Hand-over after the visit to the maker of portable lab controllers.

They need a rotary encoder module with a push switch: a small circuit board that carries the encoder on one side and a cable socket on the other. Users pick a menu item by turning and confirm by pressing. Volume is 100,000 a year. Works cost should be about €1.

**What it must fit**
- Their knob: 6 mm round shaft, 4.5 mm across a 7 mm long flat, shaft end 15 mm above the panel's rear face.
- Panels up to 1.5 mm thick, with a 7.2 mm hole, an M7 x 0.75 nut, and a 2.2 x 1.5 mm locating slot centred 5.5 mm from the hole's centre.
- Some models have no panel fixing and hold the board alone, by two M2 screws 20 mm apart.
- Their four-wire harness (supply, ground, two channels), with a keyed plug of 2.0 mm pitch, leaving straight to the rear.
- A bay of 22 x 27 mm, 20 mm deep behind the panel before the plug.

**What it must do**
- Turn without end, with 12 to 24 clicks a turn at 5 to 20 mN m.
- Report steps and direction up to one turn a second, with channels 70 to 110 electrical degrees apart.
- Switch at 3 to 5 N. The knob clears the panel by 1 mm, so travel must stay below that. The controller has to read the press.
- Stand 20 N sideways at the shaft's end, 80 N of pull when a knob comes off, and a 50 N push.
- Last 30,000 turns and 20,000 presses.
- Run on 5 V within 10%, drawing 2 mA at most.
- Weigh no more than 8 g, as each controller carries several.

Use is indoors and dry. RoHS applies.

We would build it at our own components works, with presses, moulding, machining, assembly and electronics lines, and the usual outside platers, foundries, spring makers, magnet and ceramics suppliers and distributors.

## Design

**What the loads and the bay leave me**

I measure heights from the top of the board and plan positions from the shaft's axis. The worst load is 20 N sideways with no panel to help. Taken 1 mm below the shaft's end, it acts 20.4 mm above the board and tips the encoder with 20 x 20.4 = 408 N mm. In a panel the same load goes through shaft and bearing straight into the panel.

The 22 mm bay sets the board at 20 x 20 mm, with 1 mm of air on each side. The M2 holes fall on its edges, so I add two round ears, which make it 24.2 mm long. M2 heads of 3.8 mm leave 16.2 mm between them, and the encoder with its terminals must stand in that. I settle on a body 11.6 mm wide.

**Reading the rotation for one euro**

A magnetic or optical encoder has no contact wear, but its sensor chip would take a large part of the €1. I choose sliding contacts: three wipers under a turning code plate.

Separate tracks for common, A and B would need three wiper widths of 0.6 mm, or 1.8 mm of radius. Between the rotor's seat, at 2.9 mm radius, and its rim at 4.65 mm there are only 1.75 mm, without any gaps. So A and B read the same ring of fins at 4.25 mm radius, in two places, and the common wiper rides on an unbroken ring at 3.4 mm. With 20 fins the pitch is 18°. A and B must touch it 58.5° apart, which is 3 1/4 pitches, for the quarter-cycle offset. Their loaded arms add about 10 electrical degrees, or 10/360 x 18° = 0.5°, so I draw the crests 58° apart.

The fins are 0.5 mm wide, or 6.7° at the wipers. That is under half a pitch, because wear lengthens each pulse. At every click both wipers rest on plastic, 6.75° from the nearest fin's centre, so no current flows at rest.

The wipers are phosphor bronze, 0.15 mm thick, silver over nickel. A signal arm is 0.6 mm wide and 4.8 mm long, and its crest is bent 0.35 mm above its working height. As a plain cantilever, 3EI/L³ x 0.35 mm gives about 0.18 N. Each arm ends in two fingers, so one speck of dirt needn't break the contact.

**The click**

A ball on a coil spring needs a deep hole, and the flange above the rotor is 2.1 mm thick. A single ball would also push the rotor to one side. I use a ring of 0.1 mm stainless strip with two opposite bumps, which drop into 20 valleys in the rotor's top. The flanks slope at 35°. I estimate 0.5 N per bump in a valley and 1.2 N on a crest, still to be tested. That gives 2 x 1.2 N x tan 35° x 4 mm = 6.7 mN m before friction. The spring also holds the rotor on its seat with at least 1 N, against about 0.5 N from the wipers.

The rotor is acetal, moulded round the code plate; glass fibre would grind the wipers. Two pilot holes in the plate time its fins to the valleys.

**A 6 mm shaft through an M7 thread**

The core of an M7 x 0.75 thread is about 6.1 mm, so a 6 mm shaft can't run through it. The shaft keeps 6 mm only above the bushing and continues below as a 3.46 mm journal in a 3.5 mm bore. It therefore enters from above, and a sprung ring of 0.3 mm wire holds it from below. A conical cup in the bushing presses the ring into its groove when someone pulls the knob.

The 20 N load has a lever of 8.8 mm to the bushing's mouth: 176 N mm on a 3.46 mm journal is 43 MPa, easy for 6061-T6 aluminium, which yields at about 240 MPa. The 80 N pull puts 10 MPa on the groove's core. Brass would work too, but the shaft's 0.29 cm³ would weigh 1.7 g more, and the module would go from 7 g to 8.7 g, over the limit.

**Putting the switch under the shaft**

A separate push switch below the encoder would be one more housing to pay for, and would add height to a stack that already takes 6.4 + 1.6 + 8.7 = 16.7 mm of the 20 mm behind the panel. Instead a bought 5 mm snap dome lies in a well in the base, inside the rotor's seat. It gives way at 4 N and moves 0.24 mm. The shaft slides through the rotor on two drive flats and presses the dome through a silicone plunger. The plunger takes up the rest of the 0.7 mm stroke, until the shaft's head lands on the bushing. Of a 50 N push, all but the plunger's 8 N or so then goes into the bushing and not into the contacts.

The harness has no wire left for the press. I could code it onto A and B, but that needs a chip and changes their controller. I bring the switch to a 0.7 mm plated hole for a separate lead.

**Holding the stack together**

Rivets through the corners could hold flange and base together, but the encoder would still need something to tie it to the board. A steel frame does both. It passes under the base; its four straps climb the sides and their forks are spread over sloping seats in the flange. Two legs, in the same plane as the straps, solder into the board. When the load tips the encoder towards one leg, it rocks on the base's feet and pulls the other leg with about 408 / (5.1 + 5.35) = 39 N.

**Making it at 100,000 a year**

Dies and moulds pay at this volume.
- **Bushing:** die-cast zinc, then threaded and bored. A turned one would need its square flange and pockets milled, which the cost aim doesn't allow. The casting needs draft and pockets open along the pull.
- **Base:** glass-filled PA6, moulded round all five contacts. Windows under the wiper arms let the mould close on them. The contacts are laid in singly; a carrier strip would pay only at millions.
- **Wipers, switch contacts, code plate and frame:** progressive dies. Bends in the wipers have a radius of two thicknesses.
- **Detent spring:** blanked, pressed and stress relieved.
- **Plunger:** compression moulded, with a flat parting.
- **Shaft:** turned from bar, flats milled.
- **Retaining ring:** bent from wire.
- **Board:** 1.6 mm FR4, two layers, with chip parts on the underside (not drawn).

Dome, nut, washer, socket and chip parts are bought.

Each channel has a 22 kΩ pull-up and reaches the socket through 12 kΩ and 100 nF. The slowest edge has a time constant of 34 kΩ x 100 nF = 3.4 ms. The switch has a 22 kΩ pull-up too.

**Order of assembly**

The detent spring is staked under the flange. The greased shaft goes in from above and, held pushed in, takes its ring. Dome, plunger and greased rotor are laid in the base, the bushing is lowered on, and the frame is pushed up from below and spread. Chip parts are reflowed first; then the encoder is soldered while the underside is free, and last the socket. Washer and nut follow.

**Check against the brief**

- Knob, panel and screws: met. The shaft's end stands 21.4 - 6.4 = 15 mm above the panel's rear face. On a 1.5 mm panel the nut ends at 6.4 + 1.5 + 0.6 + 2.2 = 10.7 mm, below the bushing's top at 11.6 mm, and the 2 mm lug enters the 2.2 mm slot. The plug's pitch and pin count fit; whether its key does, I have yet to ask the maker. In line with its neighbours, the middle terminal's pad, though narrowed to 1.0 mm, would clear the front screw's head by 0.1 mm, which the screw's play in its 2.2 mm hole can use up. So that terminal, with its slot and pad, stands 0.3 mm nearer the body, which leaves 0.1 + 0.3 - 0.1 = 0.3 mm, or 0.2 mm beside a knurled head of 3.98 mm.
- Bay: met, 20 x 24.2 mm and 16.7 mm deep.
- Mass: met, 7 g.
- Endless turning, clicks: met, 20 a turn. A greased rotor can stay on a crest if left within 2 to 3° of it.
- Torque: about 7 mN m by estimate; to be tested.
- Channel offset: 90° by estimate with the arms loaded, but missed by the worst units. Crests drawn at 58.5° would give about 100°; at 58° the arms' share is taken out. The fits of rotor and pegs can still shift the offset by about 20° either way. That leaves 70 to 110° with nothing to spare, so the rotor's hub also needs a closer fit in the bushing, to be worked out against drag. The arms' 10° is an estimate and the scatter of the bent crests isn't in this sum, so the offset must then be measured on assembled encoders.
- One turn a second: to be tested, new and worn. With the channels 90° apart, the shortest state, both closed, lasts at least 6.7 - 4.5 = 2.2° or 6 ms; a larger channel offset shortens it.
- Switching force: 4 N by the dome's rating; to be tested through the plunger.
- Travel: met, 0.7 mm.
- Reading the press: missed through the four-wire harness; it takes a fifth lead from the plated hole. I have to ask the maker whether their harness can carry that lead and their controller has an input for it.
- Side load: met in a panel. On the board alone I expect the frame to hold, but with slight local yield beside its bends, so this stays open: the legs need more width or thickness there. The board's hold at its two screws, which lie on the tipping axis, must be worked out too; then both are to be tested.
- Pull: to be tested, in a panel and on the board alone. The groove's core is ample, but the ring's round wire bears close to the groove's edge, at 1.725 mm radius against 1.73 mm. A deeper groove has to be worked out first.
- Push: met; 50 N on the bushing's end face is about 3 MPa, against some 200 MPa for die-cast zinc. A board held alone bends with at most 50 x 20 / 4 = 250 N mm, or about 43 MPa at the leg slots, against over 300 MPa for FR4.
- Life: the dome is rated for 100,000 presses; plunger and turning life are to be tested. About 0.04 mm of wear at the wipers would use up the angle at which both channels are open.
- Supply: met, 3 x 5.5 V / 22 kΩ = 0.75 mA.
- Indoors and dry: met. Nothing is sealed, so liquids must stay away.
- RoHS: lead-free SAC305 solder; suppliers' declarations are still needed.
- Cost: not costed, so the €1 is open until every piece is priced, before release. Sliding contacts, the cast bushing and one base for encoder and switch serve it.

**Next**

The model below doesn't yet have the fifth lead, the hub's closer fit, the stronger legs or the deeper groove.
1. Get the maker's answers on the fifth lead and the plug's key; no release before them.
2. Work out the hub's fit, and measure the channel offset; this holds up release too.
3. Work out the legs, the board's hold at its screws and the ring's groove, then test them; price every piece. Release waits for these as well.

design.py (build123d, millimetres) builds the pieces and their assembly, and ends with product, the parts list, where each made piece names the folder of its shop programs. Its other words: bodies: what moves as one, the first standing still; joins: how the copies of a body hold; joints: a tree, each at 0 in the pose drawn; holds_by: the pair that keeps a setting, or hand, or load; flexible: thin and springy; stops: copies that meet at the end of a range; order: each copy with the way it comes from, and how far; show: about six seconds of the product at work; stands: false if it is held, hung or bolted down; mounted: what a wall, door or bench holds; set: formed after fitting; bends: pressed aside as the other moves; in_place: wound, tied or threaded where it sits; yearly: how many are made in a year; spec: the ratings, loads, sizes and flows of such a product; turn: leaves its place by turning.

FILE: design.py
"""Rotary encoder module: an 11 mm contact encoder with push switch, on a board with a cable socket.

The encoder's pieces have their origin on the shaft's axis; heights count from the top of the board.
"""
from math import acos, cos, degrees, radians, sin, tan

from build123d import *


# Board: two ears, 20 apart, for M2 screws (ISO 4762)
BOARD, BOARD_T, BOARD_R = 20, 1.6, 0.4
EAR_R, EAR_BLEND, EAR_HOLE, NOTCH_R = 2.1, 1, 2.2, 2.3
PIN_HOLE, PAD_D, LEG_SLOT = 1, 1.7, (2.6, 0.9)
COMMON_SLOT, COMMON_PAD = (0.6, 1.2), (1, 1.7)  # narrow, to clear the front screw's head
VIAS, VIA_HOLE = [(7.1, -8.9), (8.9, -7.1)], 0.3
INNER_VIAS = [(4.7, 5.6), (4.7, -1.6), (-4, 2)]
WIRE_HOLE, WIRE_HOLE_D = (7.3, 8.6), 0.7  # for a lead from the push switch
FILLET_R, FILLET_H, FLAT_FILLET_H = 0.6, 1.2, 0.3  # the middle joint is flat

# Base
BODY_L, BODY_W, BODY_R, REAR_X = 11.6, 11.6, 0.7, 6.7
BASE_UNDER, BASE_STEP, BASE_TOP, FOOT = 0.7, 2.6, 4, 1.2
ROOM_D, ROOM_FLOOR = 9.7, 2.8  # the rotor's room
SEAT_D, SEAT_Z = 5.8, 3.1  # the rotor's seat
WELL_D, WELL_FLOOR = 5.15, 1.7  # the dome's well
WINDOW_GAP, WINDOW_END = 0.15, 0.7  # beside each wiper arm and beyond its tip
PILOT_HOLE, PILOT_LEAD, PROP_D = 0.6, 0.15, 0.8  # left by the mould's pins, which locate and prop the inserts
PEGS, PEG_D, PEG_H, PEG_PLAY, LEAD_IN = [(4.5, 3.9), (-4.5, -3.9)], 0.9, 0.6, 0.04, 0.15

# Bushing: M7 x 0.75, for a 7.2 panel hole
FLANGE_BAND, FLANGE_TOP, FLANGE_DRAFT, BAND_OUT = 4.6, 6.1, 3, 0.15
FRONT_CORNER, REAR_CORNER = 0.6, 0.3
BOSS_D, MOUNT_Z, LEAN = 9.4, 6.4, 0.05  # LEAN: the draft of a low round wall
THREAD_D, THREAD_PITCH, BUSH_TOP, BUSH_CHAMFER = 7, 0.75, 11.6, 0.5
LUG_L, LUG_W, LUG_OUT, LUG_TOP = 1, 2, 0.3, 6.7
POCKET_W, POCKET_Z, POCKET_R = 4, 4.9, 0.8
RELIEF_D, RELIEF_Z, RELIEF_W, RELIEF_FLANK = 6, LUG_TOP + 0.2, 0.7, 0.3  # the thread runs out on the flank
BORE_D, CEILING = 3.5, 5.5
COLLAR_D, COLLAR_Z, GUIDE_D, SHOULDER_Z = 6, 4.2, 4.8, 6.1
CUP_D, CUP_Z, CUP_CONE = 3.9, 6.3, 31  # the ring's seat: its cone presses the ring shut, its wall traps it
POST_D, POST_HEAD_D, POST_HEAD_H = 0.7, 1.1, 0.15
POST_R, POST_ANGLE, POST_SEAT_R, POST_SEAT_OUT, SPRING_GAP = 5.35, -36, 1.7, 0.9, 0.15

# Shaft: the standard knob seat, 6 with 4.5 across the flat; a push ends with the head on the bushing
HEAD_D, HEAD_FLAT, HEAD_Z, SHAFT_TOP, FLAT_L, HEAD_CHAMFER, HEAD_BREAK = 6, 4.5, 12.3, 21.4, 7, 0.5, 0.2
STROKE = round(HEAD_Z - BUSH_TOP, 1)
JOURNAL_D, DRIVE_AF, DRIVE_TOP, END_CHAMFER = BORE_D - 0.04, 2.2, 5.65, 0.25
GROOVE_D, GROOVE_W, RING_WIRE, RING_ARC = 3.15, 0.5, 0.3, 330  # the ring springs over the journal
RING_R = (GROOVE_D + RING_WIRE) / 2
RING_Z = CUP_Z + (CUP_D / 2 - RING_R) * tan(radians(CUP_CONE)) - RING_WIRE / 2 / cos(radians(CUP_CONE))
GROOVE_Z = RING_Z - RING_WIRE / 2

# Rotor and code plate: the shaft has 2.6 degrees of play in the rotor, which its grease damps
PULSES = 20  # one click each
ROTOR_D, TRACK_Z, ROTOR_TOP, ROTOR_FILLET = 9.3, 3.3, 4.05, 0.2
HUB_D, HUB_TOP, HUB_CHAMFER, DRIVE_PLAY = GUIDE_D - 0.1, 4.9, 0.2, 0.06
RECESS_D, RECESS_Z = 2.8, 3.7  # room for the plunger to bulge
RIDGE_ID, RIDGE_OD, RIDGE_TOP, FLANK_ANGLE, CREST_W = 8, 9, 4.5, 35, 0.04
CODE_T, CODE_ID, CODE_RING_D, FIN_W = 0.15, 5.5, 7.4, 0.5  # a fin is under half a pitch, as wear lengthens each pulse
CODE_PILOT_R, CODE_TAB = 2.3, 1.2  # two pilot holes time the fins to the valleys
CODE_PIN_D, CODE_PIN_TIP, CODE_PIN_LEAD = PILOT_HOLE - 0.02, 0.3, 0.25  # the mould's pilots in those holes
HOLD_R, HOLD_D, HOLD_PINS = 3.25, 0.7, 4  # left by the pins that hold the plate down in the mould

# Detent spring: each bump presses with 0.5 N in a valley and 1.2 N on a ridge (790 MPa), for a click of 7 mN m;
# it is stainless, as bronze would take a set
SPRING_T, SPRING_ID, SPRING_OD, SPRING_Z, SPRING_PRELOAD = 0.1, 6.3, 9.4, 4.6, 0.25
SPRING_HOLE, SPRING_EAR, BUMP_R, BUMP_ANGLE = 0.8, 1.6, 0.4, 45
SPRING_HOLES = [(0, POST_R), (0, -POST_R)]

# Wipers and terminals: the 11 mm encoder footprint, three pins at 2.5 and two at 5
TERMINAL_X, TERMINAL_PITCH = 7.5, 2.5
COMMON_X = 7.2  # the middle terminal, set back from the front screw's head
SWITCH_X = 7  # the switch terminals
TERMINAL_W, PIN_W, PIN_SHOULDER, PIN_TAPER, PIN_END = 1.6, 0.8, 0.6, 0.4, -3.9
WIPER_T, BEND_R = 0.15, 0.3
CREASE_W, CREASE_H, CREASE_TOP, CREASE_END = 0.15, 0.1, 1.8, 0.4
ARM_W, SLIT_W, SLIT_L = 0.6, 0.14, 2  # each arm presses with about 0.18 N, on twin fingers
ARM_SLOPE, TIP_SLOPE, TIP_L = 5, 35, 0.5  # each finger ends in a tip 0.2 high, which keeps the arm off ring and fins
TAIL_SLOPE, TAIL_L, TAIL_OUT = 30, 0.4, 0.45  # the tips' rounded crest lies along a radius
SIGNAL_ANGLE = ((3 + 1 / 4) * 360 / PULSES - 0.5) / 2  # A and B touch 3 1/4 pulses apart, as their loaded arms add 0.5 degrees
SIGNAL_ARM, COMMON_ARM = (4.25, SIGNAL_ANGLE, 31, 4.8), (3.4, 124, 8, 3.9)  # radius, angle, skew, length
WALL_X, ANCHOR_X, ANCHOR_KNEE = 5.5, -4.9, -3.4  # the part inside the wall
COMMON_CORNER, SIGNAL_PILOT, COMMON_PILOT = (-4.3, -1.2), (-4.7, 3.3), (-4.9, -0.6)

# Push switch: a 5 mm catalogue dome, which gives way at 4 N about 0.35 into the stroke, and snaps past flat
CONTACT_T, LEAD_W, LEAD_GAP, CENTRE_D = 0.2, 0.7, 0.4, 2
OUTER_ID, OUTER_OD, PIP_D, PIP_H, CENTRE_PIP_H, PIP_TURN = 3.5, 5.4, 0.3, 0.15, 0.08, 55
DOME_D, DOME_T, DOME_RISE, DOME_PRELOAD = 5, 0.06, 0.2, 0.01
PIP_R = (OUTER_ID + OUTER_OD) / 4
DOME_R = (DOME_D**2 / 4 + DOME_RISE**2) / (2 * DOME_RISE)
DOME_TRAVEL = (PIP_R + PIP_D / 2) ** 2 / (2 * DOME_R) + PIP_H - CENTRE_PIP_H
DOME_Z = WELL_FLOOR + CENTRE_PIP_H + DOME_TRAVEL - DOME_RISE

# Plunger, 70 Shore A: its soft point holds the shaft up with 1 N, its stud takes the stroke that the dome can't (8 N at the stop)
PLUNGER_D, PLUNGER_T, PLUNGER_L, PLUNGER_SQUEEZE = 4.9, 0.5, 1.8, 0.2
NOSE_D, NOSE_L, STUD_D, POINT_D, POINT_L = 1.4, 0.3, 2.2, 0.7, 0.3
PLUNGER_Z = DOME_Z + DOME_RISE + DOME_T - DOME_PRELOAD
SHAFT_END = round(PLUNGER_Z + PLUNGER_L - PLUNGER_SQUEEZE, 2)

# Frame: two straps a side
FRAME_T, FRAME_R = 0.5, 0.25
STRAP_X, STRAP_Y, STRAP_W, STRAP_PLAY = 3.4, 5.1, 2.4, 0.15
NECK_W, FORK_Z, PRONG_W, PRONG_L, PRONG_ANGLE = 1.7, 4.55, 0.6, 1.4, 36
PLATE_W, PLATE_HOLE, PLATE_FILLET = 9.2, 1.5, 0.2
LEG_X, LEG_W, LEG_END, LEG_TIP = 0.5, 2.2, -3, 0.4  # set back, so that their pads clear the socket
LEG_Y = STRAP_Y + FRAME_T / 2  # in line with the straps, which take their pull

# Nut and washer, run down onto the lug until a panel is fitted
NUT_AF, NUT_T, NUT_BREAK, NUT_TURN = 10, 2.2, 0.2, -8
WASHER_OD, WASHER_ID, WASHER_T, WASHER_ROUND = 11.5, 7.2, 0.6, 0.15

# Socket: keyed four-pin wafer of 2.0 pitch, upright, surface mount
SOCKET_X, SOCKET_L, SOCKET_W, SOCKET_H, SOCKET_WALL = -3.8, 5.1, 10.2, 8.7, 0.55
RIB_SPAN, RIB_H, RIB_FRONT, RIB_BACK, MOUTH_W = 12.2, 7.5, 1.1, 1.8, 7
GATE_MARK, GATE_MARK_Z, GATE_MARK_DEPTH = (1.1, 0.6), 4.5, 0.1
SOCKET_FLOOR, KEY_W, KEY_PITCH = 2, 1, 5.6
SOCKET_PITCH, SOCKET_PIN, SOCKET_PIN_H, SOCKET_TAIL = 2, 0.5, 6.5, 4.6
TAB_T, TAB_H, TAB_FOOT = 0.25, 5.5, 1.4
TAB_X, TAB_W = (RIB_FRONT - RIB_BACK) / 2, SOCKET_L - RIB_FRONT - RIB_BACK

LOW = (Align.CENTER, Align.CENTER, Align.MIN)
TERMINALS = [(-TERMINAL_X, TERMINAL_PITCH), (-COMMON_X, 0), (-TERMINAL_X, -TERMINAL_PITCH)]  # A, C, B
SWITCH_PINS = [(SWITCH_X, k * TERMINAL_PITCH) for k in (1, -1)]  # centre, outer
LEGS = [(LEG_X, LEG_Y), (LEG_X, -LEG_Y)]
SOCKET_PINS = [(k - 1.5) * SOCKET_PITCH for k in range(4)]
WIPER_Z = ROOM_FLOOR - WIPER_T
SPRING_PLACE = Rot(0, 0, POST_ANGLE - 90)


def level(z):
    return Plane.XY.offset(z)


def bent_strip(points, thickness, radius, width):
    """A strip along a middle line of (x, z) points, with rounded bends."""
    with BuildPart() as strip:
        with BuildLine(Plane.XZ) as middle:
            FilletPolyline(points, radius=radius + thickness / 2)
        with BuildSketch(Plane(middle.line @ 0, x_dir=(0, 1, 0), z_dir=middle.line % 0)):
            Rectangle(width, thickness)
        sweep(path=middle.line)
    return strip.part


def embossed(sheet, planes, top, height, thickness):
    """The sheet with a form of 45 degree walls raised from each plane; top is a diameter, or length and width."""
    with BuildPart() as formed:
        add(sheet)
        for depth, mode in (0, Mode.ADD), (thickness, Mode.SUBTRACT):
            with BuildSketch(*[plane.offset(-depth) for plane in planes]):
                if isinstance(top, tuple):
                    Rectangle(top[0] + 2 * height, top[1] + 2 * height)
                else:
                    Circle(top / 2 + height)
            extrude(amount=height, taper=45, mode=mode)
    return formed.part


def terminal(x, top, thickness):
    """A terminal that leaves the base's wall at the height top, and bends down to a solder pin at x."""
    wall = WALL_X if x > 0 else -WALL_X
    middle = top - thickness / 2
    with BuildPart() as leg:
        add(bent_strip([(wall, middle), (x, middle), (x, PIN_END)], thickness, BEND_R, TERMINAL_W))
        with BuildSketch(Plane.YZ):
            Polygon((TERMINAL_W / 2, PIN_SHOULDER), (PIN_W / 2, PIN_SHOULDER - PIN_TAPER),
                    (PIN_W / 2, PIN_END), (TERMINAL_W / 2, PIN_END), align=None)
            mirror(about=Plane.YZ)
        extrude(amount=BOARD, both=True, mode=Mode.SUBTRACT)
    return leg.part


def arm_places(side):
    """A wiper arm's crest (x along the track, y outward), its root (x along the arm) and its length: side 1 is A, 0 is C."""
    radius, angle, skew, length = SIGNAL_ARM if side else COMMON_ARM
    crest = Rot(0, 0, angle - 90) * Pos(0, radius)
    return crest, crest * Rot(0, 0, skew) * Pos(-length, 0), length


def handed(shape, side):
    """Wiper B, side -1, is the mirror image of A."""
    return shape.mirror(Plane.XZ) if side < 0 else shape


def arm_line():
    """Middle line of an arm about its crest: a ramp from the floor to a knee, a steep tip up to the code plate, and a tail."""
    ramp, rise, fall, floor = radians(ARM_SLOPE), radians(TIP_SLOPE), radians(TAIL_SLOPE), WIPER_Z + WIPER_T / 2
    out = (BEND_R + WIPER_T / 2) / cos((fall + rise) / 2)
    x, z = out * sin((fall - rise) / 2), TRACK_Z - WIPER_T - BEND_R + out * cos((fall - rise) / 2)
    knee_x, knee_z = x - TIP_L * cos(rise), z - TIP_L * sin(rise)
    return [(-WALL_X, floor), (knee_x - (knee_z - floor) / tan(ramp), floor), (knee_x, knee_z), (x, z),
            (x + TAIL_L * cos(fall), z - TAIL_L * sin(fall))]


def arm_plan(side, slit=True):
    """An arm seen from above, before its end is trimmed."""
    _, root, length = arm_places(side)
    with BuildSketch() as plan:
        with Locations(root):
            Rectangle(length + WINDOW_END, ARM_W, align=(Align.MIN, Align.CENTER))
        if slit:
            with Locations(root * Pos(length, 0)):
                Rectangle(2 * SLIT_L, SLIT_W, mode=Mode.SUBTRACT)
    return plan.sketch


def make_arm(side, slit=True):
    with BuildPart() as arm:
        add(arm_places(side)[0] * Pos(0, TAIL_OUT - ROOM_D / 2) * bent_strip(arm_line(), WIPER_T, BEND_R, ROOM_D))
        extrude(arm_plan(side, slit), amount=BASE_TOP, dir=(0, 0, 1), mode=Mode.INTERSECT)
    return handed(arm.part, side)


def wiper_pilot(side):
    return (SIGNAL_PILOT[0], side * SIGNAL_PILOT[1]) if side else COMMON_PILOT


def wiper_anchor(side):
    """The flat part of a wiper that is moulded into wall and floor."""
    inner, outer = [(arm_places(side)[1] * Pos(0, way * ARM_W / 2)).position for way in (-1, 1)]
    near, far = [abs(side) * TERMINAL_PITCH + way * TERMINAL_W / 2 for way in (-1, 1)]
    if side:
        corners = [(-WALL_X, near), (ANCHOR_X, near), (ANCHOR_KNEE, inner.Y), inner, outer, (ANCHOR_X, outer.Y), (-WALL_X, far)]
    else:
        x, y = COMMON_CORNER
        corners = [(-WALL_X, y), (x, y), (x, near / 2), inner, outer, (-WALL_X, far)]
    with BuildSketch() as anchor:
        Polygon(*corners, align=None)
        with Locations(wiper_pilot(abs(side))):
            Circle(PILOT_HOLE / 2, mode=Mode.SUBTRACT)
    return handed(anchor.sketch, side)


def make_wiper(side):
    x, y = TERMINALS[1 - side]
    with BuildPart() as wiper:
        with BuildSketch(level(WIPER_Z)):
            add(wiper_anchor(side))
        extrude(amount=WIPER_T, dir=(0, 0, 1))
        add(make_arm(side))
        add(Pos(0, y) * terminal(x, ROOM_FLOOR, WIPER_T))
    crease = Plane((x + WIPER_T / 2, y, (CREASE_TOP + CREASE_END) / 2), x_dir=(0, 0, 1), z_dir=(1, 0, 0))
    return embossed(wiper.part, [crease], (CREASE_TOP - CREASE_END, CREASE_W), CREASE_H, WIPER_T)


def contact_plan(side):
    """The flat part of a switch contact, and the places and height of its pips: side 1 is the centre contact, -1 the outer."""
    lead_y = (LEAD_GAP + LEAD_W) / 2
    with BuildSketch() as plan:
        if side > 0:
            Circle(CENTRE_D / 2)
        else:
            Circle(OUTER_OD / 2)
            Circle(OUTER_ID / 2, mode=Mode.SUBTRACT)
            with Locations((0, lead_y)):
                Rectangle(OUTER_OD, LEAD_W + 2 * LEAD_GAP, align=(Align.MIN, Align.CENTER), mode=Mode.SUBTRACT)
        # the leads run side by side between the wipers' windows, and part inside the wall
        with Locations((WALL_X, side * lead_y)):
            Rectangle(WALL_X - (0 if side > 0 else PIP_R), LEAD_W, align=(Align.MAX, Align.CENTER))
            Rectangle(LEAD_W, TERMINAL_PITCH + TERMINAL_W / 2 - lead_y, align=(Align.MAX, Align.MIN if side > 0 else Align.MAX))
    return (plan.sketch, [Pos()], CENTRE_PIP_H) if side > 0 else (plan.sketch, PolarLocations(PIP_R, 4, PIP_TURN).locations, PIP_H)


def make_contact(side):
    plan, pips, height = contact_plan(side)
    with BuildPart() as contact:
        with BuildSketch(level(WELL_FLOOR)):
            add(plan)
        extrude(amount=-CONTACT_T)
        add(Pos(0, side * TERMINAL_PITCH) * terminal(SWITCH_X, WELL_FLOOR, CONTACT_T))
    return embossed(contact.part, [Plane(pip).offset(WELL_FLOOR) for pip in pips], PIP_D, height, CONTACT_T)


def base_inserts():
    return [make_wiper(1), make_wiper(0), make_wiper(-1), make_contact(1), make_contact(-1)]


def make_base():
    groove = STRAP_W + STRAP_PLAY
    with BuildPart() as base:
        with BuildSketch(level(BASE_UNDER)):
            RectangleRounded(BODY_L, 2 * STRAP_Y, BODY_R)
        extrude(amount=BASE_TOP - BASE_UNDER)
        # feet at the corners, and room for the straps' bends
        with BuildSketch():
            with GridLocations(BODY_L - FOOT, 2 * STRAP_Y - FOOT, 2, 2):
                Rectangle(FOOT, FOOT)
            RectangleRounded(BODY_L, 2 * STRAP_Y, BODY_R, mode=Mode.INTERSECT)
        extrude(amount=BASE_UNDER)
        with Locations(Pos(0, 0, BASE_UNDER)), GridLocations(2 * STRAP_X, 2 * STRAP_Y, 2, 2):
            Box(groove, FRAME_R * 1.5, FRAME_R * 1.5, rotation=(45, 0, 0), mode=Mode.SUBTRACT)
        # ribs between the straps, and the rear corners
        with Locations((0, 0, BASE_UNDER)):
            Box(2 * STRAP_X - groove, BODY_W, BASE_TOP - BASE_UNDER, align=LOW)
        with BuildSketch(level(BASE_STEP)):
            RectangleRounded(2 * REAR_X, BODY_W, REAR_CORNER)
            Rectangle(2 * REAR_X, 2 * (STRAP_Y - FOOT), mode=Mode.SUBTRACT)
            split(bisect_by=Plane.YZ.offset(STRAP_X + groove / 2))
        extrude(amount=BASE_TOP - BASE_STEP)
        # the rotor's room and seat, the dome's well
        with Locations((0, 0, ROOM_FLOOR)):
            Cylinder(ROOM_D / 2, BASE_TOP, align=LOW, mode=Mode.SUBTRACT)
            Cylinder(SEAT_D / 2, SEAT_Z - ROOM_FLOOR, align=LOW)
        with Locations((0, 0, WELL_FLOOR)):
            Cylinder(WELL_D / 2, BASE_TOP, align=LOW, mode=Mode.SUBTRACT)
        # windows through which the mould closes on the wiper arms
        with BuildSketch():
            for side in 1, 0:
                _, root, length = arm_places(side)
                with Locations(root):
                    Rectangle(length + WINDOW_END, ARM_W + 2 * WINDOW_GAP, align=(Align.MIN, Align.CENTER))
                if side:
                    mirror(about=Plane.XZ)
            Circle(ROOM_D / 2, mode=Mode.INTERSECT)
        extrude(amount=ROOM_FLOOR, mode=Mode.SUBTRACT)
        # the mould's pins: a pilot through each wiper, a prop under each pip of the switch contacts
        with Locations(*map(wiper_pilot, (1, 0, -1))):
            Cylinder(PILOT_HOLE / 2, ROOM_FLOOR + PILOT_LEAD, align=LOW, mode=Mode.SUBTRACT)
        with Locations((0, 0), *PolarLocations(PIP_R, 4, PIP_TURN).locations):
            Cylinder(PROP_D / 2, WELL_FLOOR, align=LOW, mode=Mode.SUBTRACT)
        with Locations(level(BASE_TOP)), Locations(*PEGS):
            Hole((PEG_D + PEG_PLAY) / 2, PEG_H + LEAD_IN)
        add(base_inserts(), mode=Mode.SUBTRACT)
    return base.part


def make_dome():
    """Drawn free: the plunger holds it DOME_PRELOAD down."""
    with BuildPart() as dome:
        with BuildSketch(Plane.XZ):
            with Locations((0, DOME_RISE - DOME_R)):
                Circle(DOME_R + DOME_T)
                Circle(DOME_R, mode=Mode.SUBTRACT)
            Rectangle(DOME_D / 2, DOME_D / 2, align=Align.MIN, mode=Mode.INTERSECT)
        revolve(axis=Axis.Z)
    return dome.part

def make_plunger():
    """Drawn free: the shaft squeezes it by PLUNGER_SQUEEZE. Its disc centres it in the dome's well."""
    with BuildPart() as plunger:
        with BuildSketch(Plane.XZ):
            Polygon((0, 0), (NOSE_D / 2, 0), (STUD_D / 2, NOSE_L), (PLUNGER_D / 2, NOSE_L), (PLUNGER_D / 2, NOSE_L + PLUNGER_T),
                    (STUD_D / 2, NOSE_L + PLUNGER_T), (STUD_D / 2, PLUNGER_L - POINT_L), (POINT_D / 2, PLUNGER_L), (0, PLUNGER_L),
                    align=None)
        revolve(axis=Axis.Z)
    return plunger.part


def make_code_plate():
    with BuildPart() as plate:
        with BuildSketch(level(TRACK_Z)):
            Circle(CODE_RING_D / 2)
            with PolarLocations(CODE_RING_D / 2, PULSES):
                Rectangle(CODE_RING_D / 2, FIN_W)
            Circle(ROTOR_D / 2, mode=Mode.INTERSECT)
            Circle(CODE_ID / 2, mode=Mode.SUBTRACT)
            with PolarLocations(CODE_PILOT_R, 2):
                Rectangle(CODE_TAB, CODE_TAB)
                Circle(PILOT_HOLE / 2, mode=Mode.SUBTRACT)
        extrude(amount=CODE_T)
    return plate.part

def code_pilots(diameter):
    """Two pins through the code plate's pilot holes, each with a tapered lead above the plate."""
    with BuildPart() as pilots:
        with PolarLocations(CODE_PILOT_R, 2):
            Cylinder(diameter / 2, TRACK_Z + CODE_T, align=LOW)
            with Locations((0, 0, TRACK_Z + CODE_T)):
                Cone(diameter / 2, CODE_PIN_TIP / 2, CODE_PIN_LEAD, align=LOW)
    return pilots.part


def valley(radius):
    """Half width and depth of a detent valley at this radius."""
    half = radius * tan(radians(180 / PULSES)) - CREST_W / 2
    return half, half * tan(radians(FLANK_ANGLE))


def make_rotor():
    with BuildPart() as rotor:
        with BuildSketch(Plane.XZ) as section:
            Polygon((0, RECESS_Z), (RECESS_D / 2, RECESS_Z), (RECESS_D / 2, SEAT_Z), (SEAT_D / 2, SEAT_Z), (SEAT_D / 2, TRACK_Z),
                    (ROTOR_D / 2, TRACK_Z), (ROTOR_D / 2, ROTOR_TOP), (RIDGE_OD / 2, RIDGE_TOP), (RIDGE_ID / 2, RIDGE_TOP),
                    (RIDGE_ID / 2, ROTOR_TOP), (HUB_D / 2, ROTOR_TOP), (HUB_D / 2, HUB_TOP), (0, HUB_TOP), align=None)
            fillet(section.vertices().filter_by_position(Axis.Y, ROTOR_TOP, ROTOR_TOP), ROTOR_FILLET)
            chamfer(section.vertices().group_by(Axis.Y)[-1].sort_by(Axis.X)[-1], HUB_CHAMFER)
        revolve(axis=Axis.Z)
        # detent valleys, which widen outward and leave no flat for a bump to rest on
        with BuildPart(mode=Mode.PRIVATE) as notch:
            for radius in COLLAR_D / 2, ROOM_D / 2:
                half, depth = valley(radius)
                with BuildSketch(Plane.YZ.offset(radius)):
                    Polygon((-half, RIDGE_TOP), (0, RIDGE_TOP - depth), (half, RIDGE_TOP), align=None)
            loft(ruled=True)
        with PolarLocations(0, PULSES):
            add(notch.part, mode=Mode.SUBTRACT)
        # the shaft's two drive flats slide in this hole
        with BuildSketch():
            Circle((JOURNAL_D + DRIVE_PLAY) / 2)
            Rectangle(DRIVE_AF + DRIVE_PLAY, HUB_D, mode=Mode.INTERSECT)
        extrude(amount=HUB_TOP, mode=Mode.SUBTRACT)
        chamfer(rotor.faces().sort_by(Axis.Z)[-1].inner_wires()[0].edges(), LEAD_IN)
        # the mould's pins: two pilots from below, and four that hold the plate down
        add(code_pilots(PILOT_HOLE), mode=Mode.SUBTRACT)
        with Locations(level(TRACK_Z + CODE_T)), PolarLocations(HOLD_R, HOLD_PINS):
            Cylinder(HOLD_D / 2, HUB_TOP, align=LOW, mode=Mode.SUBTRACT)
        add(make_code_plate(), mode=Mode.SUBTRACT)
    return rotor.part


def spring_line():
    """Middle line of the spring from ear to ear, over the V of its bumps."""
    middle, end = SPRING_Z + SPRING_T / 2, POST_R + SPRING_EAR
    seat = RIDGE_TOP - valley(RIDGE_ID / 2)[1] + (BUMP_R + SPRING_T) * (1 / cos(radians(FLANK_ANGLE)) - 1)
    depth = SPRING_Z - seat + SPRING_PRELOAD + (BUMP_R + SPRING_T / 2) * (1 / cos(radians(BUMP_ANGLE)) - 1)
    half = depth / tan(radians(BUMP_ANGLE))
    return [(-end, middle), (-half, middle), (0, middle - depth), (half, middle), (end, middle)]


def spring_outline(gap=0):
    """A circle that runs out along its tangents to two ears, with no notch to gather stress."""
    turn = degrees(acos((SPRING_OD - SPRING_EAR) / 2 / POST_R))
    with BuildSketch() as outline:
        with BuildLine():
            ear = CenterArc((0, POST_R), SPRING_EAR / 2 + gap, 90 - turn, 2 * turn)
            rim = CenterArc((0, 0), SPRING_OD / 2 + gap, turn - 90, 180 - 2 * turn)
            Line(rim @ 1, ear @ 0)
            mirror(about=Plane.XZ)
            mirror([edge for edge in edges() if edge.center().X > 1], about=Plane.YZ)
        make_face()
    return outline.sketch


def make_detent_spring():
    """Drawn free: its two rounded bumps reach SPRING_PRELOAD into the rotor's valleys."""
    with BuildPart() as spring:
        add(Rot(0, 0, 90) * bent_strip(spring_line(), SPRING_T, BUMP_R, 2 * SPRING_OD))
        with BuildSketch():
            add(spring_outline())
            Circle(SPRING_ID / 2, mode=Mode.SUBTRACT)
            with Locations(*SPRING_HOLES):
                Circle(SPRING_HOLE / 2, mode=Mode.SUBTRACT)
        extrude(amount=CEILING, mode=Mode.INTERSECT)
    return spring.part


def make_bushing(staked=True):
    with BuildPart() as bushing:
        # flange
        for front, height in (BODY_L / 2 + BAND_OUT, BASE_TOP - FLANGE_BAND), (BODY_L / 2, FLANGE_TOP - FLANGE_BAND):
            with BuildSketch(level(FLANGE_BAND)) as outline:
                with Locations((-front, 0)):
                    Rectangle(front + REAR_X, BODY_W, align=(Align.MIN, Align.CENTER))
                chamfer(outline.vertices().group_by(Axis.X)[0], FRONT_CORNER)
                chamfer(outline.vertices().group_by(Axis.X)[-1], REAR_CORNER)
            extrude(amount=height, taper=FLANGE_DRAFT)
        with BuildSketch(level(FLANGE_BAND)):
            with Locations((-BODY_L / 2 - LUG_OUT, 0)):
                Rectangle(LUG_L + LUG_OUT, LUG_W, align=(Align.MIN, Align.CENTER))
        extrude(amount=LUG_TOP - FLANGE_BAND, taper=FLANGE_DRAFT)
        # boss and threaded tube
        with BuildSketch(Plane.XZ):
            Polygon((0, FLANGE_TOP), (BOSS_D / 2, FLANGE_TOP), (BOSS_D / 2 - LEAN, MOUNT_Z), (THREAD_D / 2, MOUNT_Z),
                    (THREAD_D / 2, RELIEF_Z), (RELIEF_D / 2, RELIEF_Z), (RELIEF_D / 2, RELIEF_Z + RELIEF_W),
                    (THREAD_D / 2, RELIEF_Z + RELIEF_W + RELIEF_FLANK), (THREAD_D / 2, BUSH_TOP), (0, BUSH_TOP), align=None)
        revolve(axis=Axis.Z)
        chamfer(bushing.edges().filter_by(GeomType.CIRCLE).sort_by(Axis.Z)[-1], BUSH_CHAMFER)
        # the spring's room, with a round seat over each ear
        with BuildSketch(level(BASE_TOP)):
            add(SPRING_PLACE * spring_outline(SPRING_GAP))
        extrude(amount=SPRING_Z + SPRING_T - BASE_TOP, mode=Mode.SUBTRACT)
        with BuildSketch(level(BASE_TOP)):
            add(SPRING_PLACE * spring_outline(SPRING_GAP))
            with PolarLocations(POST_R + POST_SEAT_OUT, 2, POST_ANGLE):
                Circle(POST_SEAT_R, mode=Mode.SUBTRACT)
        extrude(amount=CEILING - BASE_TOP, mode=Mode.SUBTRACT)
        # collar; in it the rotor's guide, the ring's cup and the bore
        with Locations((0, 0, COLLAR_Z)):
            Cone(COLLAR_D / 2, COLLAR_D / 2 + LEAN, CEILING - COLLAR_Z, align=LOW)
        with BuildSketch(Plane.XZ):
            Polygon((0, COLLAR_Z), (GUIDE_D / 2, COLLAR_Z), (GUIDE_D / 2, SHOULDER_Z), (CUP_D / 2, SHOULDER_Z), (CUP_D / 2, CUP_Z),
                    (BORE_D / 2, CUP_Z + (CUP_D - BORE_D) / 2 * tan(radians(CUP_CONE))), (BORE_D / 2, BUSH_TOP), (0, BUSH_TOP), align=None)
        revolve(axis=Axis.Z, mode=Mode.SUBTRACT)
        # pockets with sloping seats for the straps' forks
        flare = (POCKET_Z - FORK_Z) * tan(radians(PRONG_ANGLE))
        with BuildSketch(Plane.XZ.offset(STRAP_Y), Plane.XZ.offset(-BODY_W / 2)):
            with GridLocations(2 * STRAP_X, 0, 2, 1):
                with Locations((0, POCKET_Z)):
                    RectangleRounded(POCKET_W, POCKET_W, POCKET_R, align=(Align.CENTER, Align.MIN))
                Polygon((-NECK_W / 2, FORK_Z), (NECK_W / 2, FORK_Z), (NECK_W / 2 + flare, POCKET_Z),
                        (-NECK_W / 2 - flare, POCKET_Z), align=None)
                Rectangle(NECK_W + STRAP_PLAY, POCKET_Z, align=(Align.CENTER, Align.MIN))
        extrude(amount=BODY_W / 2 - STRAP_Y, mode=Mode.SUBTRACT)
        # pegs into the base, and the spring's posts
        with Locations(level(BASE_TOP - PEG_H)), Locations(*PEGS):
            Cylinder(PEG_D / 2, PEG_H, align=LOW)
        chamfer(bushing.edges().group_by(Axis.Z)[0], LEAD_IN)
        upset = POST_HEAD_H * (POST_HEAD_D / POST_D) ** 2
        head_d, head_h = (POST_HEAD_D, POST_HEAD_H) if staked else (POST_D, upset)
        with PolarLocations(POST_R, 2, POST_ANGLE):
            with Locations((0, 0, SPRING_Z)):
                Cylinder(POST_D / 2, SPRING_T, align=LOW)
            with Locations((0, 0, SPRING_Z - head_h)):
                Cylinder(head_d / 2, head_h, align=LOW)
    return bushing.part


def make_shaft():
    with BuildPart() as shaft:
        with BuildSketch(Plane.XZ) as profile:
            Polygon((0, SHAFT_END), (JOURNAL_D / 2, SHAFT_END), (JOURNAL_D / 2, GROOVE_Z),
                    (GROOVE_D / 2, GROOVE_Z), (GROOVE_D / 2, GROOVE_Z + GROOVE_W), (JOURNAL_D / 2, GROOVE_Z + GROOVE_W),
                    (JOURNAL_D / 2, HEAD_Z), (HEAD_D / 2, HEAD_Z), (HEAD_D / 2, SHAFT_TOP), (0, SHAFT_TOP), align=None)
            chamfer(profile.vertices().group_by(Axis.X)[-1].sort_by(Axis.Y)[-1], HEAD_CHAMFER)
            chamfer(profile.vertices().group_by(Axis.X)[-1].sort_by(Axis.Y)[0], HEAD_BREAK)
            chamfer(profile.vertices().group_by(Axis.Y)[0].sort_by(Axis.X)[-1], END_CHAMFER)
        revolve(axis=Axis.Z)
        # knob flat
        with Locations((HEAD_D / 2 - HEAD_FLAT, 0, SHAFT_TOP - FLAT_L)):
            Box(HEAD_D, HEAD_D, FLAT_L, align=(Align.MAX, Align.CENTER, Align.MIN), mode=Mode.SUBTRACT)
        # drive flats
        with PolarLocations(DRIVE_AF / 2, 2):
            Box(HEAD_D, HEAD_D, DRIVE_TOP, align=(Align.MIN, Align.CENTER, Align.MIN), mode=Mode.SUBTRACT)
    return shaft.part


def make_ring():
    with BuildPart() as ring:
        with BuildSketch(Plane.XZ):
            with Locations((RING_R, 0)):
                Circle(RING_WIRE / 2)
        revolve(axis=Axis.Z, revolution_arc=RING_ARC)
    return ring.part


def strap_outline(spread):
    """A strap seen from the side, from the board up: shoulders, neck and fork."""
    angle = PRONG_ANGLE if spread else 0
    length = PRONG_L + radians(PRONG_ANGLE - angle) * PRONG_W / 2
    pivot = Pos(NECK_W / 2, FORK_Z)
    corners = [pivot * Rot(0, 0, -angle) * Pos(x, y) for x, y in ((0, length), (-PRONG_W, length), (-PRONG_W, 0))]
    shoulder = BASE_TOP - STRAP_PLAY
    half = [(STRAP_W / 2, 0), (STRAP_W / 2, shoulder), (NECK_W / 2, shoulder), (NECK_W / 2, FORK_Z),
            *[(corner.position.X, corner.position.Y) for corner in corners[:3 if spread else 2]],
            (NECK_W / 2 - PRONG_W, FORK_Z)]
    return half + [(-x, z) for x, z in reversed(half)]


def frame_plate():
    """The plate up to its bends, with a rounded relief between each strap and leg."""
    strap = STRAP_X - STRAP_W / 2
    with BuildSketch() as reliefs:
        for start, end in (-strap, LEG_X - LEG_W / 2), (LEG_X + LEG_W / 2, strap):
            with Locations((start, PLATE_W / 2)):
                RectangleRounded(end - start, STRAP_W, PLATE_FILLET, align=Align.MIN)
        mirror(about=Plane.XZ)
    with BuildSketch() as plate:
        Rectangle(2 * STRAP_X, 2 * (STRAP_Y - FRAME_R))
        add(reliefs.sketch, mode=Mode.SUBTRACT)
    return plate.sketch


def make_frame(spread=True):
    middle, across = BASE_UNDER - FRAME_T / 2, Rot(0, 0, 90)
    with BuildPart() as frame:
        # two U-shaped pairs of straps
        with GridLocations(2 * STRAP_X, 0, 2, 1):
            add(across * bent_strip([(-LEG_Y, LUG_TOP), (-LEG_Y, middle), (LEG_Y, middle), (LEG_Y, LUG_TOP)], FRAME_T, FRAME_R, POCKET_W))
        with BuildSketch(Plane.XZ):
            with GridLocations(2 * STRAP_X, 0, 2, 1):
                Polygon(*strap_outline(spread), align=None)
        extrude(amount=BODY_W, both=True, mode=Mode.INTERSECT)
        # plate and solder legs
        with BuildSketch(level(BASE_UNDER)):
            add(frame_plate())
        extrude(amount=-FRAME_T)
        with Locations((LEG_X, 0)):
            add(across * bent_strip([(-LEG_Y, LEG_END), (-LEG_Y, middle), (LEG_Y, middle), (LEG_Y, LEG_END)], FRAME_T, FRAME_R, LEG_W))
        chamfer(frame.edges().group_by(Axis.Z)[0].filter_by(Axis.Y), LEG_TIP)
        Hole(PLATE_HOLE / 2)
    return frame.part


def board_outline():
    with BuildSketch() as outline:
        RectangleRounded(BOARD, BOARD, BOARD_R)
        with GridLocations(BOARD, 0, 2, 1):
            Circle(EAR_R)
        fillet([v for v in outline.vertices() if abs(abs(v.Y) - EAR_R) < 0.01], EAR_BLEND)
        with GridLocations(0, BOARD, 1, 2):
            Circle(NOTCH_R, mode=Mode.SUBTRACT)
    return outline.sketch


def make_board():
    with BuildPart() as board:
        with BuildSketch():
            add(board_outline())
            with GridLocations(BOARD, 0, 2, 1):
                Circle(EAR_HOLE / 2, mode=Mode.SUBTRACT)
            with Locations(*TERMINALS[::2], *SWITCH_PINS):
                Circle(PIN_HOLE / 2, mode=Mode.SUBTRACT)
            with Locations(TERMINALS[1]):
                SlotOverall(*COMMON_SLOT[::-1], rotation=90, mode=Mode.SUBTRACT)
            with Locations(WIRE_HOLE):
                Circle(WIRE_HOLE_D / 2, mode=Mode.SUBTRACT)
            with Locations(*LEGS):
                SlotOverall(*LEG_SLOT, mode=Mode.SUBTRACT)
            with Locations(*VIAS, *INNER_VIAS):
                Circle(VIA_HOLE / 2, mode=Mode.SUBTRACT)
        extrude(amount=BOARD_T)
    return board.part


def make_socket_pin():
    with BuildPart() as pin:
        with BuildSketch(Plane.XZ):
            Rectangle(SOCKET_PIN, SOCKET_PIN_H, align=(Align.CENTER, Align.MAX))
            Rectangle(SOCKET_TAIL, SOCKET_PIN, align=(Align.MIN, Align.MAX))
        extrude(amount=SOCKET_PIN / 2, both=True)
        chamfer(pin.edges().group_by(Axis.Z)[0], SOCKET_PIN / 4)
    return pin.part


def make_socket_tab():
    with BuildPart() as tab:
        add(Rot(0, 0, 90) * bent_strip([(TAB_FOOT, -TAB_T / 2), (TAB_T / 2, -TAB_T / 2), (TAB_T / 2, -TAB_H)], TAB_T, TAB_T, TAB_W))
    return tab.part


def make_socket_housing():
    """It hangs from z = 0, mouth down."""
    hang = (Align.CENTER, Align.CENTER, Align.MAX)
    with BuildPart() as housing:
        Box(SOCKET_L, SOCKET_W, SOCKET_H, align=hang)
        for x, width in ((RIB_FRONT - SOCKET_L) / 2, RIB_FRONT), ((SOCKET_L - RIB_BACK) / 2, RIB_BACK):
            with Locations((x, 0)):
                Box(width, RIB_SPAN, RIB_H, align=hang)
        with BuildSketch(level(-SOCKET_FLOOR)):
            Rectangle(SOCKET_L - 2 * SOCKET_WALL, SOCKET_W - 2 * SOCKET_WALL)
            with Locations((SOCKET_L / 2, 0)), GridLocations(0, KEY_PITCH, 1, 2):
                Rectangle(4 * SOCKET_WALL, KEY_W)
        extrude(amount=-SOCKET_H, mode=Mode.SUBTRACT)
        with Locations((-SOCKET_L / 2, 0, -RIB_H)):
            Box(4 * SOCKET_WALL, MOUTH_W, SOCKET_H, align=hang, mode=Mode.SUBTRACT)
        with BuildSketch(Plane.YZ.offset(-SOCKET_L / 2)):
            with Locations((0, -GATE_MARK_Z)):
                SlotOverall(*GATE_MARK, rotation=90)
        extrude(amount=GATE_MARK_DEPTH, mode=Mode.SUBTRACT)
        with Locations(*[(0, y) for y in SOCKET_PINS]):
            add(make_socket_pin(), mode=Mode.SUBTRACT)
    return housing.part


def make_fillet():
    """The solder that climbs a terminal from its pad."""
    with BuildPart() as solder:
        with BuildSketch(Plane.XZ):
            with BuildLine():
                flank = Spline((PAD_D / 2, 0), (FILLET_R, FILLET_H / 2), (0, FILLET_H), tangents=((-0.2, 1), (-1, 0)))
                Polyline(flank @ 1, (0, 0), flank @ 0)
            make_face()
        revolve(axis=Axis.Z)
        add(Pos(COMMON_X, 0) * make_wiper(0), mode=Mode.SUBTRACT)
    return solder.part


def make_flat_fillet():
    """The low joint of the middle terminal."""
    with BuildPart() as solder:
        with BuildSketch():
            SlotOverall(*COMMON_PAD[::-1], rotation=90)
        extrude(amount=FLAT_FILLET_H)
        fillet(solder.edges().group_by(Axis.Z)[-1], 0.8 * FLAT_FILLET_H)
        add(Pos(COMMON_X, 0) * make_wiper(0), mode=Mode.SUBTRACT)
    return solder.part


def make_nut():
    corner = NUT_AF / 2 / cos(radians(30))
    bore, face, rim = THREAD_D / 2, NUT_AF / 2 - NUT_BREAK / 2, corner - NUT_BREAK / 2
    bevel = (rim - face) * tan(radians(30))
    with BuildPart() as nut:
        with BuildSketch(Plane.XZ) as section:
            Polygon((bore, 0), (face, 0), (rim, bevel), (rim, NUT_T - bevel), (face, NUT_T), (bore, NUT_T), align=None)
            chamfer(section.vertices().group_by(Axis.X)[0], NUT_BREAK)
        revolve(axis=Axis.Z)
        with BuildSketch():
            RegularPolygon(corner, 6)
        extrude(amount=NUT_T, mode=Mode.INTERSECT)
    return nut.part


def make_washer():
    with BuildPart() as washer:
        Cylinder(WASHER_OD / 2, WASHER_T, align=LOW)
        fillet(washer.edges().filter_by(GeomType.CIRCLE), WASHER_ROUND)
        Hole(WASHER_ID / 2)
    return washer.part


TOP = SOCKET_H + BOARD_T  # the top of the board above the floor

if __name__ == "__main__":
    board = Pos(0, 0, SOCKET_H) * Rot(0, 0, 90)
    encoder, socket = board * Pos(0, 0, BOARD_T), board * Pos(SOCKET_X, 0)
    wiper_a, wiper_c, wiper_b, centre_contact, outer_contact = base_inserts()
    pin, tab, solder = make_socket_pin(), make_socket_tab(), make_fillet()
    assembly = Compound(children=[
        board * make_board(),  # Board-1
        socket * make_socket_housing(),  # Socket housing-1
        *[socket * Pos(0, y) * pin for y in SOCKET_PINS],  # Socket pin
        *[socket * Pos(TAB_X, 0) * Rot(0, 0, turn) * Pos(0, SOCKET_W / 2) * tab for turn in (0, 180)],  # Socket tab
        encoder * make_frame(),  # Frame-1
        encoder * make_base(),  # Base-1
        encoder * wiper_a,  # Wiper A-1
        encoder * wiper_c,  # Wiper C-1
        encoder * wiper_b,  # Wiper B-1
        encoder * centre_contact,  # Centre contact-1
        encoder * outer_contact,  # Outer contact-1
        encoder * Pos(0, 0, DOME_Z) * make_dome(),  # Snap dome-1
        encoder * Pos(0, 0, PLUNGER_Z) * make_plunger(),  # Plunger-1
        encoder * make_rotor(),  # Rotor-1
        encoder * make_code_plate(),  # Code plate-1
        encoder * SPRING_PLACE * make_detent_spring(),  # Detent spring-1
        encoder * make_bushing(),  # Bushing-1
        encoder * make_shaft(),  # Shaft-1
        encoder * Pos(0, 0, RING_Z) * make_ring(),  # Retaining ring-1
        *[encoder * Pos(pad) * solder for pad in TERMINALS[::2]],  # Solder fillet
        encoder * Pos(TERMINALS[1]) * make_flat_fillet(),  # Flat solder fillet-1
        encoder * Pos(0, 0, LUG_TOP) * make_washer(),  # Washer-1
        encoder * Pos(0, 0, LUG_TOP + WASHER_T) * Rot(0, 0, NUT_TURN) * make_nut(),  # Nut-1
    ])

SOCKET = {"bought": "socket, keyed 4-pin wafer, 2.0 pitch, upright SMD, 1 A"}
BRONZE = {"material": "phosphor bronze", "finish": "silver"}
INSERTS = ["Wiper A-1", "Wiper C-1", "Wiper B-1", "Centre contact-1", "Outer contact-1"]
SOCKET_METAL = [f"Socket pin-{k}" for k in (1, 2, 3, 4)] + ["Socket tab-1", "Socket tab-2"]
SOLDER = {"bought": "solder SAC305", "material": "tin", "finish": "tin"}
FILLETS = ["Solder fillet-1", "Flat solder fillet-1", "Solder fillet-2"]
UP, DOWN = [0, 0, 1], [0, 0, -1]
SNAP = round(DOME_TRAVEL - DOME_PRELOAD, 2)

product = {
    "name": "Rotary encoder module with push switch",
    "yearly": 100000,
    "pieces": {
        "Board": {"folder": "board", "material": "FR4", "finish": "#14508c plastic"},
        "Frame": {"folder": "frame", "material": "steel DC01", "finish": "tin", "set": True},
        "Base": {"folder": "base", "material": "PA6-GF30", "finish": "#1f5fe0 plastic"},
        "Wiper A": {"folder": "wiper_a", **BRONZE, "flexible": True},
        "Wiper C": {"folder": "wiper_c", **BRONZE, "flexible": True},
        "Wiper B": {"folder": "wiper_b", **BRONZE, "flexible": True},
        "Centre contact": {"folder": "centre_contact", "material": "brass C260", "finish": "silver"},
        "Outer contact": {"folder": "outer_contact", "material": "brass C260", "finish": "silver"},
        "Snap dome": {"bought": "snap dome, round, 5 mm, 4 N, 0.25 travel, silver plated, 100,000 presses",
                      "material": "stainless spring steel 301", "finish": "silver", "grams": 0.01, "flexible": True},
        "Plunger": {"folder": "plunger", "material": "silicone", "finish": "grey plastic"},
        "Rotor": {"folder": "rotor", "material": "acetal (POM)", "finish": "white plastic"},
        "Code plate": {"folder": "code_plate", **BRONZE},
        "Detent spring": {"folder": "detent_spring", "material": "stainless spring steel 301", "finish": "stainless steel", "flexible": True},
        "Bushing": {"folder": "bushing", "material": "zinc", "finish": "zinc", "set": True,
                    "threads": [{"male": True, "d": THREAD_D, "pitch": THREAD_PITCH, "from": [0, 0, BUSH_TOP], "to": [0, 0, RELIEF_Z + RELIEF_W]}]},
        "Shaft": {"folder": "shaft", "material": "aluminium 6061-T6", "finish": "aluminium"},
        "Retaining ring": {"folder": "retaining_ring", "material": "spring steel", "finish": "steel", "flexible": True},
        "Washer": {"bought": "plain washer 7.2 x 11.5 x 0.6", "material": "steel", "finish": "zinc steel", "grams": 0.3},
        "Nut": {"bought": "panel nut M7 x 0.75, 10 across flats", "material": "steel", "finish": "zinc steel", "grams": 0.8,
                "threads": [{"male": False, "d": THREAD_D, "pitch": THREAD_PITCH, "from": [0, 0, 0], "to": [0, 0, NUT_T]}]},
        "Solder fillet": {**SOLDER, "grams": 0.01},
        "Flat solder fillet": {**SOLDER, "grams": 0.003},
        "Socket housing": {**SOCKET, "material": "PA6", "finish": "#efecd2 plastic", "grams": 0.3},
        "Socket pin": {**SOCKET, "material": "brass", "finish": "tin", "grams": 0.02},
        "Socket tab": {**SOCKET, "material": "brass", "finish": "tin", "grams": 0.03},
    },
    "bodies": {"module": [], "rotor": ["Rotor-1", "Code plate-1"], "shaft": ["Shaft-1", "Retaining ring-1"], "plunger": ["Plunger-1"]},
    "joins": [
        *[["Base-1", insert, "overmould"] for insert in INSERTS],
        ["Rotor-1", "Code plate-1", "overmould"],
        ["Bushing-1", "Detent spring-1", "stake"],
        ["Frame-1", "Bushing-1", "stake"],  # the forks are spread over their seats
        ["Retaining ring-1", "Shaft-1", "snap"],
        *[[metal, "Board-1", "solder"] for metal in [*INSERTS, "Frame-1", *SOCKET_METAL]],
        *[[joint, wiper, "solder"] for joint, wiper in zip(FILLETS, INSERTS)],
    ],
    "joints": [
        {"name": "turn", "type": "hinge", "on": "module", "moves": "rotor", "at": [0, 0, TOP + SEAT_Z], "axis": UP,
         "holds_by": ["Detent spring-1", "Rotor-1"]},
        {"name": "push", "type": "slide", "on": "rotor", "moves": "shaft", "at": [0, 0, TOP + MOUNT_Z], "axis": DOWN, "range": [0, STROKE]},
        # the shaft drives this slide through the plunger's soft stud; it stands as a joint of its own
        {"name": "snap", "type": "slide", "on": "module", "moves": "plunger", "at": [0, 0, TOP + PLUNGER_Z], "axis": DOWN, "range": [0, SNAP]},
    ],
    "stops": [{"joint": "push", "at": 0, "between": ["Retaining ring-1", "Bushing-1"]},
              {"joint": "push", "at": STROKE, "between": ["Shaft-1", "Bushing-1"]},
              {"joint": "snap", "at": 0, "between": ["Plunger-1", "Shaft-1"]},
              {"joint": "snap", "at": SNAP, "between": ["Plunger-1", "Centre contact-1"]}],  # the dome lies between them
    "bends": [["Detent spring-1", "Rotor-1"], ["Snap dome-1", "Plunger-1"], ["Plunger-1", "Shaft-1"]],
    "order": [
        # rotor and base are moulded round their inserts, not put on them
        {"group": "code wheel", "steps": [{"put": ["Code plate-1"]}, {"put": ["Rotor-1"], "from": UP, "travel": 3}]},
        {"group": "head", "steps": [
            {"put": ["Detent spring-1"]},
            {"put": ["Bushing-1"], "from": UP, "travel": 5},
            {"put": ["Shaft-1"], "from": UP, "travel": 12, "grease": "silicone damping grease on journal, bore, groove and drive flats"},
            {"put": ["Retaining ring-1"], "in_place": "opened"}]},  # with the shaft pushed in, so that its groove stands clear of the cup
        {"group": "encoder", "steps": [
            {"put": INSERTS},
            {"put": ["Base-1"], "from": UP, "travel": 8},
            {"put": ["Snap dome-1"], "from": UP, "travel": 5},
            {"put": ["Plunger-1"], "from": UP, "travel": 5},
            {"put": ["@code wheel"], "from": UP, "travel": 5, "grease": "contact grease on code tracks, seat, hub and detent ridges"},
            {"put": ["@head"], "from": UP, "travel": 5},  # the shaft is turned until its flats drop into the rotor
            {"put": ["Frame-1"], "from": DOWN, "travel": 12}]},
        # the encoder is soldered first, as the socket would stand in the iron's way; the socket's pads reach out from its housing
        {"put": ["Board-1"]},
        {"put": ["@encoder"], "from": UP, "travel": 8},
        {"put": FILLETS, "in_place": "poured"},  # soldered
        {"put": ["Socket housing-1", *SOCKET_METAL], "from": DOWN, "travel": 5},
        {"put": ["Washer-1"], "from": UP, "travel": 18},
        {"put": ["Nut-1"], "from": UP, "travel": 18},
    ],
    "show": [*[{"move": {"turn": -click * 360 / PULSES}, "seconds": 0.3} for click in (1, 2, 3, 4)],
             {"move": {"turn": -360}, "seconds": 1.8}, {"move": {"push": STROKE, "snap": SNAP}, "seconds": 0.6},
             {"move": {"push": 0, "snap": 0}, "seconds": 0.6}, {"move": {"turn": 0}, "seconds": 1.8}],
    "stands": False,
    "mounted": ["Board-1"],
    "spec": {"volts": 5, "watts": 0.01, "grams": 7, "mates": [["Bushing-1", "M7x0.75"]],
             "loads": [{"on": "Shaft-1", "newtons": 20, "way": [1, 0, 0], "at": [0, 0, TOP + SHAFT_TOP - 1]},
                       {"on": "Shaft-1", "newtons": 80, "way": UP, "at": [0, 0, TOP + SHAFT_TOP - 1]},  # a knob is pulled off
                       {"joint": "push", "newtons": 50}]},
}
